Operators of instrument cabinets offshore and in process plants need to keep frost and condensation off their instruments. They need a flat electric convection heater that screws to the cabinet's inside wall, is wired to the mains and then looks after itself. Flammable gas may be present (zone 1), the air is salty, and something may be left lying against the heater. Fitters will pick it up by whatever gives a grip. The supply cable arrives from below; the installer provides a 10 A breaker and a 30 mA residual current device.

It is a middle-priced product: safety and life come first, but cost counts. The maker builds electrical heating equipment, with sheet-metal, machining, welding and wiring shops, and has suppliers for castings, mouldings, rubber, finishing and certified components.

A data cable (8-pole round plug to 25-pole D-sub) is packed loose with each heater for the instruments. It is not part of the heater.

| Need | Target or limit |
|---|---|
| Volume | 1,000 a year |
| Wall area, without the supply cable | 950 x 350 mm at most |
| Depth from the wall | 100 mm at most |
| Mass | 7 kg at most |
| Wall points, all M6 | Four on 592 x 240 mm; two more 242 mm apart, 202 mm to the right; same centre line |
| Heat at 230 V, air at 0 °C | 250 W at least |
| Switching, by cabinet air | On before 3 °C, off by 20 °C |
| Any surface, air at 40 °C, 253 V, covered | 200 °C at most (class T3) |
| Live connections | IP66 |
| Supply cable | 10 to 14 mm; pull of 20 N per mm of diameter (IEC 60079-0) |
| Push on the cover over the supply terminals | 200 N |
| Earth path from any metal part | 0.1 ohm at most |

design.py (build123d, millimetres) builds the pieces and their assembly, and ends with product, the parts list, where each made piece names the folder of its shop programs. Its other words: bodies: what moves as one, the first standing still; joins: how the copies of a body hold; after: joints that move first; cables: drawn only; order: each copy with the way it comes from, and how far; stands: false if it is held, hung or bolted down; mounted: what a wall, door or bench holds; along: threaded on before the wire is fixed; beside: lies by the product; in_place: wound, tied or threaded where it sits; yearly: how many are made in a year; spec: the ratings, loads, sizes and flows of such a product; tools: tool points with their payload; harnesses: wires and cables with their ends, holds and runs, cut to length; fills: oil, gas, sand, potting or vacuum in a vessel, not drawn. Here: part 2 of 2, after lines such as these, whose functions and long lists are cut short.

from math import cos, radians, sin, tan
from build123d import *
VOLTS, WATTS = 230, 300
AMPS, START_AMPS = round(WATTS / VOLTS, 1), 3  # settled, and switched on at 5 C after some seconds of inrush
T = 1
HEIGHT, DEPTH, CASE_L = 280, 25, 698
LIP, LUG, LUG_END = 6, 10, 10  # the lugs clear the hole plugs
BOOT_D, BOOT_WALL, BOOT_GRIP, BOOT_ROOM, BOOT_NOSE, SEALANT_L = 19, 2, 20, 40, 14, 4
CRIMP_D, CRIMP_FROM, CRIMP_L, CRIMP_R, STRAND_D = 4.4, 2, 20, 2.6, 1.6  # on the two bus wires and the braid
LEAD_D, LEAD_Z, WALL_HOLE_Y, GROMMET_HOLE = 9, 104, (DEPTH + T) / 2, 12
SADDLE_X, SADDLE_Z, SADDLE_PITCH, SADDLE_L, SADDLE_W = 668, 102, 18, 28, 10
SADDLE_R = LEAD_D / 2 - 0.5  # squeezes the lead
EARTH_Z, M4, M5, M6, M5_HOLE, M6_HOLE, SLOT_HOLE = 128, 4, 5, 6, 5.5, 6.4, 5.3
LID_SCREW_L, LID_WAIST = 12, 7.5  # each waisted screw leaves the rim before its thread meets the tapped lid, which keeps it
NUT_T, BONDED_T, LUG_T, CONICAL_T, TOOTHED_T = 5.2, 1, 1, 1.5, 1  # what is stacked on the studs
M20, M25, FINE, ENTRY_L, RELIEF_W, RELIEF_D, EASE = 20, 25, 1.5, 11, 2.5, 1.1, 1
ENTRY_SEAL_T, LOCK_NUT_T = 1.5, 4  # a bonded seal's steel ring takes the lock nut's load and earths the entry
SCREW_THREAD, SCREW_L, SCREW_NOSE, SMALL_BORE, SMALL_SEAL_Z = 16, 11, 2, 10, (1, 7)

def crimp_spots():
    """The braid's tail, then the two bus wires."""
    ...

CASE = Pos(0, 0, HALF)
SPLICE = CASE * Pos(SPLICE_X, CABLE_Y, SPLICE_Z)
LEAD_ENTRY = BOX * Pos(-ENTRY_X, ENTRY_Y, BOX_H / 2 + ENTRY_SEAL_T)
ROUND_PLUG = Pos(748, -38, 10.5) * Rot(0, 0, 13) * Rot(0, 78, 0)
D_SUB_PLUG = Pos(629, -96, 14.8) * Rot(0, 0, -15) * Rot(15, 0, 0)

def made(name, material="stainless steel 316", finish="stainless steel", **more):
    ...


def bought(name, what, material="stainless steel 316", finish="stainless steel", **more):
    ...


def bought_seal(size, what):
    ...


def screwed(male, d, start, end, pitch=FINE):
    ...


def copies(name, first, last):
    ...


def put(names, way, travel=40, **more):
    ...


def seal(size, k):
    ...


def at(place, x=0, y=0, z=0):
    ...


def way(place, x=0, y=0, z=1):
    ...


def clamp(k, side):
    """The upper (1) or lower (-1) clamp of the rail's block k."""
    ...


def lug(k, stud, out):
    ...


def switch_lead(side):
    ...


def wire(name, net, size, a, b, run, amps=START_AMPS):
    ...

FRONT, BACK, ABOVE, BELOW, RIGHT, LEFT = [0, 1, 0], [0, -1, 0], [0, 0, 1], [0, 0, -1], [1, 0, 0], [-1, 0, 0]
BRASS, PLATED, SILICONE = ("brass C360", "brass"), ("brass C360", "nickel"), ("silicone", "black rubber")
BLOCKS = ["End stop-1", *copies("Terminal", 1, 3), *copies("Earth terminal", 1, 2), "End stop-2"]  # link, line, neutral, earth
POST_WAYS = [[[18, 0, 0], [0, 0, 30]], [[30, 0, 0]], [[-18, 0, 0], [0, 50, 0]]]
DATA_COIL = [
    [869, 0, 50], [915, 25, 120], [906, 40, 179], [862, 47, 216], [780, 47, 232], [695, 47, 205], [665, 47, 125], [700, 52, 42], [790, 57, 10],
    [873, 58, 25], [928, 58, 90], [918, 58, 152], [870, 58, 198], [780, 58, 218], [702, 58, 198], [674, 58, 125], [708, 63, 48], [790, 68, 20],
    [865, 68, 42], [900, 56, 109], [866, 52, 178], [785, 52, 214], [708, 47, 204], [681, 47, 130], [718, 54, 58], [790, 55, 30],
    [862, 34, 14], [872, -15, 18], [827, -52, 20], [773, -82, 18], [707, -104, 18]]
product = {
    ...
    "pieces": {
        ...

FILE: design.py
        **made("Potting", "cast epoxy", "black plastic"),
        # The grade gives 120 W/m at 10 C and nothing at 190 C, so that it stays in class T3 even when covered;
        # in still air at 0 C its 5.5 m settle at about 110 C and 53 W/m.
        **bought("Heating cable", "self-regulating heating cable 230 V 300 W, 12 x 5.5, braided, T3, cut from the 120 W/m grade that shuts off at 190 C",
                 "FEP", "#1c2028 plastic", grams=620),
        **bought("Crimp", "butt crimp 1.5 mm2 in a PTFE sleeve", "PTFE", "white plastic", grams=1),
        **bought("Boot clip", "P-clip DIN 3016 for 18 mm, band 12 x 0.5 A4", flexible=True),
        **bought("Thermostat switch", "sealed bimetal thermostat 250 V 10 A, on at 5 C, off at 15 C, with leads", "PPS-GF40", "black plastic", grams=8),
        **bought("Terminal", "Ex e feed-through terminal block 4 mm2 690 V 32 A", "PA6 V0", "#c9bd9c plastic", grams=9),
        **bought("Earth terminal", "Ex e earth terminal block 4 mm2, bonds to its rail", "PA6 V0", "#7fb238 plastic", grams=13),
        **bought("End stop", "snap-on end stop for TH35 rail", "PA6 V0", "grey plastic", grams=6),
        **bought("DIN rail", "DIN rail EN 60715 TH35-7.5, slotted, 75 long", "galvanised steel DX51D", "zinc steel"),
        **bought("Rivet", "blind rivet ISO 15983 3.2 x 6 A4", set=True),
        **bought("Lap rivet", "blind rivet ISO 15983 3.2 x 8 A4", set=True),
        **bought("Sealed rivet", "solid rivet 3.2 x 8.5 A4, annealed, 6.4 universal head", set=True),  # upset from behind, on an anvil post in the box
        **bought("Grommet", "silicone grommet for a 12 mm hole", *SILICONE),
        **bought("Hole plug", "silicone plug for a 16 mm hole", *SILICONE),
        **bought("Transit plug", "transit plug 12 mm", "LDPE", "#b3261e plastic"),
        **bought("Lock washer M20", "serrated gland washer M20 A4"), **bought("Lock washer M25", "serrated gland washer M25 A4"),
        **bought("Rail washer", "serrated washer DIN 6798 A 4.3 A4"), **bought("Clip washer", "serrated washer DIN 6798 A 4.3 A4"),
        **bought("Lock nut M20", "gland lock nut M20 x 1.5", *PLATED, threads=[screwed(False, M20, 0, LOCK_NUT_T)]),
        **bought("Lock nut M25", "gland lock nut M25 x 1.5", *PLATED, threads=[screwed(False, M25, 0, LOCK_NUT_T)]),
        **bought("Lid screw", "captive hexagon screw with cross recess M5 x 12 A4", threads=[screwed(True, M5, -LID_WAIST, -LID_SCREW_L, 0.8)]),
        **bought("Lid washer", "ISO7089 M5"), **bought("Gasket stop", "spacer sleeve 5.3 x 8 x 4 A4"),
        **bought("Earth washer", "conical washer DIN 6796 6 A4, pressed flat"),
        **bought_seal("M3", "bonded seal 3.6 x 7.5 x 1"), **bought_seal("M5", "bonded seal 5.7 x 10 x 1"),
        **bought_seal("M20", "bonded seal 20.7 x 28 x 1.5"), **bought_seal("M25", "bonded seal 25.7 x 34 x 1.5"),
        **bought("Box stud", "STUD M5x10", "stainless steel 17-4PH"),  # the hard kind, which clinches into stainless sheet
        **bought("Box nut", "flanged dome nut M5 A4", threads=[screwed(False, M5, 0, 7.5, 0.8)]),
        **bought("Rail stud", "capacitor-discharge weld stud M4 x 6 A4, 5 mm flange", threads=[screwed(True, M4, 0.8, 6, 0.7)]),
        **bought("Clip stud", "capacitor-discharge weld stud M4 x 8 A4, 5 mm flange", threads=[screwed(True, M4, 0.8, 8, 0.7)]),
        **bought("Earth nut", "ISO4032 M6"), **bought("Rail nut", "ISO4032 M4"), **bought("Clip nut", "ISO4032 M4"),
        **bought("Case earth stud", "ISO4017 M6x16"),
        **bought("Box earth stud", "through-wall earth stud M6 with collar, A4", threads=[screwed(True, M6, -18, 0, 1), screwed(True, M6, NUT_T, 15, 1)]),
        **bought("Round plug", "circular 8-pole cable plug, 27 mm", "zinc", "nickel", grams=70),
        **bought("D-sub plug", "D-sub 25 plug with hood", "ABS", "#b9bcc2 plastic", grams=30),
    },
    "bodies": {"heater": ["Back panel-1"]},
    "joins": [
        # TIG seams
        *[[a, b, "weld"] for a, b in (("Box top-1", "Box body-1"), ("Box bottom-1", "Box body-1"), ("Box rim-1", "Box body-1"),
                                      ("Box rim-1", "Box top-1"), ("Box rim-1", "Box bottom-1"))],
        *[[stud, "End plate-1", "press"] for stud in copies("Box stud", 1, 2)],
        *[[stud, "Box body-1", "weld"] for stud in copies("Rail stud", 1, 2)],  # stud welds, which leave the floor whole
        ["Clip stud-1", "Back panel-1", "weld"],
        ["Box earth stud-1", "Box body-1", "weld"],  # TIG, all round its collar
        *[[stop, "Box rim-1", "weld"] for stop in copies("Gasket stop", 1, 4)],  # TIG tacks
        ["Case earth stud-1", "Splice cover-1", "weld"],  # a TIG tack keeps its head from turning
        ["Lid gasket-1", "Lid-1", "glue"],
        *[[block, "DIN rail-1", "snap"] for block in BLOCKS],
        *[[boot, "Heating cable-1", "press"] for boot in ("End seal-1", "Splice plug-1")],  # stretched on
        ["Splice boot-1", "Splice plug-1", "press"],
        *[[crimp, "Heating cable-1", "crimp"] for crimp in copies("Crimp", 1, 3)],
        *[["Potting-1", other, "glue"] for other in ("Thermostat housing-1", "Thermostat switch-1")],
        ["Seal insert-1", "Supply seal-1", "press"],
        ["Transit plug-1", "Seal insert-1", "press"],  # the squeezed seal closes on it, as on a cable
        *[[plug, "Front cover-1", "snap"] for plug in copies("Hole plug", 1, 4)],
    ],
    "fills": [{"in": "Splice boot-1", "of": "silicone potting", "litres": 0.006}, {"in": "End seal-1", "of": "silicone potting", "litres": 0.00018}],
    "order": [
        {"put": ["Back panel-1"]},
        put("Clip stud-1", FRONT),
        put(copies("Corner carrier", 1, 4), FRONT),
        {"put": copies("Cable carrier", 1, 3), "path": [[0, 0, LUG], [0, 30, 0]]},
        {"put": copies("Cable carrier", 4, 6), "path": [[0, 0, -LUG], [0, 30, 0]]},
        put(copies("Rivet", 1, 20), BACK),
        {"put": ["Heating cable-1"], "in_place": "wound"},
        {"put": ["End seal-1"], "path": [[0, 0, -20], [0, 30, 0]]},
        {"put": ["Splice plug-1"], "path": [[0, 0, 35], [0, 30, 0]]},
        *[{"put": [crimp], "path": [[0, 0, 22], [0, 30, 0]]} for crimp in copies("Crimp", 1, 3)],
        {"put": ["Splice boot-1"], "path": [[0, 0, 45], [0, 30, 0]]},
        {"put": ["Boot clip-1"], "in_place": "opened"},
        put("Clip washer-1", FRONT),
        put("Clip nut-1", FRONT),
        put("Lead saddle-1", FRONT),
        put(copies("Rivet", 21, 22), BACK),
        {"group": "strip", "steps": [
            {"put": ["Splice cover-1"]}, put("Case earth stud-1", LEFT, 80), put("Earth nut-1", RIGHT),
            put("Rating plate-1", FRONT), put(copies("Rivet", 29, 30), FRONT), put("Grommet-1", RIGHT)]},
        put("@strip", RIGHT, 80),
        put(copies("Rivet", 27, 28), FRONT),
        {"group": "plate", "steps": [{"put": ["End plate-1"]}, put(copies("Box stud", 1, 2), BACK)]},
        put("@plate", BACK),
        put(copies("Lap rivet", 1, 5), BACK),
        put("Front cover-1", FRONT),
        put(copies("Rivet", 23, 26), FRONT),
        put(copies("Rivet", 31, 32), LEFT),
        put(copies("Hole plug", 1, 4), FRONT),
        # The entries go into the empty box on the bench, where a socket reaches each lock nut along its axis
        {"group": "box", "steps": [
            {"put": ["Box body-1"]}, put(copies("Rail stud", 1, 2), FRONT, 80), put("Box earth stud-1", RIGHT),
            put("Box top-1", ABOVE), put("Box bottom-1", BELOW), put("Box rim-1", FRONT), put(copies("Gasket stop", 1, 4), FRONT),
            {"group": "thermostat", "steps": [
                {"put": ["Thermostat housing-1"]}, put("Thermostat switch-1", ABOVE, 60), {"put": ["Potting-1"], "in_place": "poured"},
                put(seal("M20", 2), ABOVE)]},
            put("@thermostat", BELOW),
            {"group": "supply", "steps": [{"put": ["Supply gland-1"]}, put(seal("M25", 1), ABOVE)]},
            put("@supply", BELOW),
            {"group": "lead", "steps": [{"put": ["Lead gland-1"]}, put(seal("M20", 1), BELOW)]},
            put("@lead", ABOVE),
            *[{"put": [f"Lock {part} {size}"], "path": [[0, 0, 12 * side], [0, 70, 0]]}
              for size, side in (("M20-2", 1), ("M25-1", 1), ("M20-1", -1)) for part in ("washer", "nut")],
            *[put(part, BELOW) for part in ("Reducing ring-1", "Supply seal-1", "Seal insert-1", "Reducing ring-2", "Supply skid ring-1",
                                            "Gland cap-1", "Transit plug-1")]]},
        put("@box", FRONT),
        *[put(seal(size, k), FRONT, 90) for size in ("M5", "M3") for k in (1, 2)],
        put(copies("Box nut", 1, 2), FRONT, 90),
        put(copies("Sealed rivet", 1, 2), FRONT, 90),
        # These three wait on the cold lead, and close on it once it is through the gland
        *[put(part, ABOVE, 110) for part in ("Lead seal-1", "Lead skid ring-1", "Pressure screw-1")],
        put("DIN rail-1", FRONT, 90),
        put(copies("Rail washer", 1, 2), FRONT, 90),
        put(copies("Rail nut", 1, 2), FRONT, 90),
        {"put": ["Earth nut-2"], "path": POST_WAYS[2]},
        *[put(block, FRONT, 90) for block in BLOCKS],
        *[{"put": [part], "path": path} for k, path in enumerate(POST_WAYS, 1) for part in (f"Earth washer-{k}", f"Earth nut-{k + 2}")],
        {"group": "lid", "steps": [{"put": ["Lid-1"]}, put("Lid gasket-1", BACK)]},
        put("@lid", FRONT),
        put(copies("Lid washer", 1, 4), FRONT),
        put(copies("Lid screw", 1, 4), FRONT),
        put(["Round plug-1", "D-sub plug-1"], BACK),
    ],
    "harnesses": [
        # Its cores go into the crimps on the heating cable's braid and bus wires. In the box each has a loop to spare, earth the longest
        {"name": "Cold lead", "after": "Crimp-3",
         "ends": {"splice": {"on": "Heating cable-1", "by": "splice", "at": at(SPLICE, z=CRIMP_FROM + CRIMP_L), "along": ABOVE, "out": ABOVE,
                             "pins": {pin: at(SPLICE, x, y, CRIMP_FROM + CRIMP_L) for pin, (x, y) in zip("312", crimp_spots())}},
                  "strip": {"by": "strip", "at": at(LEAD_ENTRY, z=-ENTRY_L - 22), "along": BELOW, "after": "Pressure screw-1"},
                  **{name: {**clamp(k, 1), "after": "End stop-2"} for name, k in (("link", 1), ("neutral", 3), ("earth", 4))}},
         "holds": {"neck": {"by": "Splice boot-1", "at": at(SPLICE, z=BOOT_ROOM + BOOT_NOSE - 5), "along": ABOVE, "after": "Splice boot-1"},
                   "saddle": {"by": "Lead saddle-1", "at": at(CASE, SADDLE_X, T + SADDLE_R, SADDLE_Z), "along": RIGHT, "after": "Lead saddle-1"},
                   "gland": {"by": "Lead seal-1", "at": at(LEAD_ENTRY, z=sum(SMALL_SEAL_Z) / 2), "along": BELOW, "after": "Pressure screw-1"}},
         "runs": [["splice", 27, "neck", 114, [646, 10, 175], [634, 7, 210], [641, 6, 232], "saddle", 106, at(CASE, CASE_L, WALL_HOLE_Y, LEAD_Z), [726, 22, 236],
                   "gland", 37, "strip"],
                  ["strip", 90, [737, 38, 140], [744, 48, 160], [753, 40, 176], "link"], ["strip", 105, [737, 40, 138], [748, 53, 160], [764, 44, 178], "neutral"],
                  ["strip", 120, [737, 42, 135], [752, 58, 160], [770, 48, 181], "earth"]],
         "cables": [{"kind": "3x1.5 red silicone cable", "d": LEAD_D, "from": "splice", "to": "strip",
                     "cores": [["L switched", "1", "1", "brown silicone", START_AMPS], ["N", "2", "2", "blue silicone", START_AMPS],
                               ["PE", "3", "3", "green-yellow silicone", 0]]}],
         "wires": [["L switched", "strip.1", "link.1", "1.5 mm2 brown silicone", START_AMPS],
                   ["N", "strip.2", "neutral.1", "1.5 mm2 blue silicone", START_AMPS],
                   ["PE", "strip.3", "earth.1", "1.5 mm2 green-yellow silicone", 0]]},
        wire("Thermostat feed", "L", "1.5 mm2 brown silicone", switch_lead(-1), clamp(2, 1), [135, [728, 22, 115], [740, 12, 165], [757, 13, 176]]),
        wire("Thermostat return", "L switched", "1.5 mm2 black silicone", switch_lead(1), clamp(1, -1), [75, [740, 42, 102], [753, 44, 90]]),
        wire("Box earth wire", "PE", "2.5 mm2 green-yellow", clamp(5, 1), lug(2, "Box earth stud-1", FRONT), [70, [788, 50, 172]], 0),
        wire("Earth lead", "PE", "6 mm2 green-yellow", lug(0, "Case earth stud-1", ABOVE), lug(1, "Box earth stud-1", ABOVE),
             [228, [720, 14, 298], [757, 16, 304], [805, 16, 294], [832, 16, 260]], 0),
        # A loose extra, with no connection to the heater; its cores are soldered and clamped in the plugs
        {"name": "Data cable",
         "ends": {"round": {"on": "Round plug-1", "by": "mould", "at": at(ROUND_PLUG, z=76), "out": way(ROUND_PLUG)},
                  "d-sub": {"on": "D-sub plug-1", "by": "mould", "at": at(D_SUB_PLUG, 38), "out": way(D_SUB_PLUG, 1, 0.1, 0.18)}},
         "runs": [["round", 2280, *DATA_COIL, "d-sub"]],
         "cables": [{"kind": "8x0.75 grey screened data cable", "d": 9.5, "from": "round", "to": "d-sub", "amps": 0.1}]},
    ],
    # Fuse and residual current device are the installer's (10 A, 30 mA); IP66 holds for what is live, and the case is open
    "spec": {"volts": VOLTS, "watts": WATTS, "amps": AMPS, "start_amps": START_AMPS, "hz": 50, "ka": 1.5, "ip": 66, "cooling": "AN", "grams": 6200,
             "hot": {"Heating cable-1": 135},  # in air at 40 C, with the thermostat stuck shut
             "loads": [{"on": "Supply gland-1", "newtons": 280, "way": BELOW},  # pull on a 14 mm cable, IEC 60079-0
                       {"on": "Lid-1", "newtons": 200, "way": BACK}],
             "mates": [["Supply gland-1", "gland M25"], ["Lead gland-1", "gland M20"], ["Box bottom-1", "gland hole M25"],
                       ["Box top-1", "gland hole M20"], ["DIN rail-1", "DIN rail"], ["Terminal-1", "DIN foot"], ["Case earth stud-1", "stud M6"],
                       ["Thermostat housing-1", "gland M20"], ["Back panel-1", "wall screws M6 on 592 x 240"],
                       ["End plate-1", "wall screws M6 at 242"]],
             "swap": {"pull": FRONT, "grip": "Box body-1", "release": "supply cable and six wall screws", "live": False, "tools": True}},
    "stands": False,
    "mounted": ["Back panel-1", "End plate-1"],
    "beside": ["Round plug-1", "D-sub plug-1"],
}
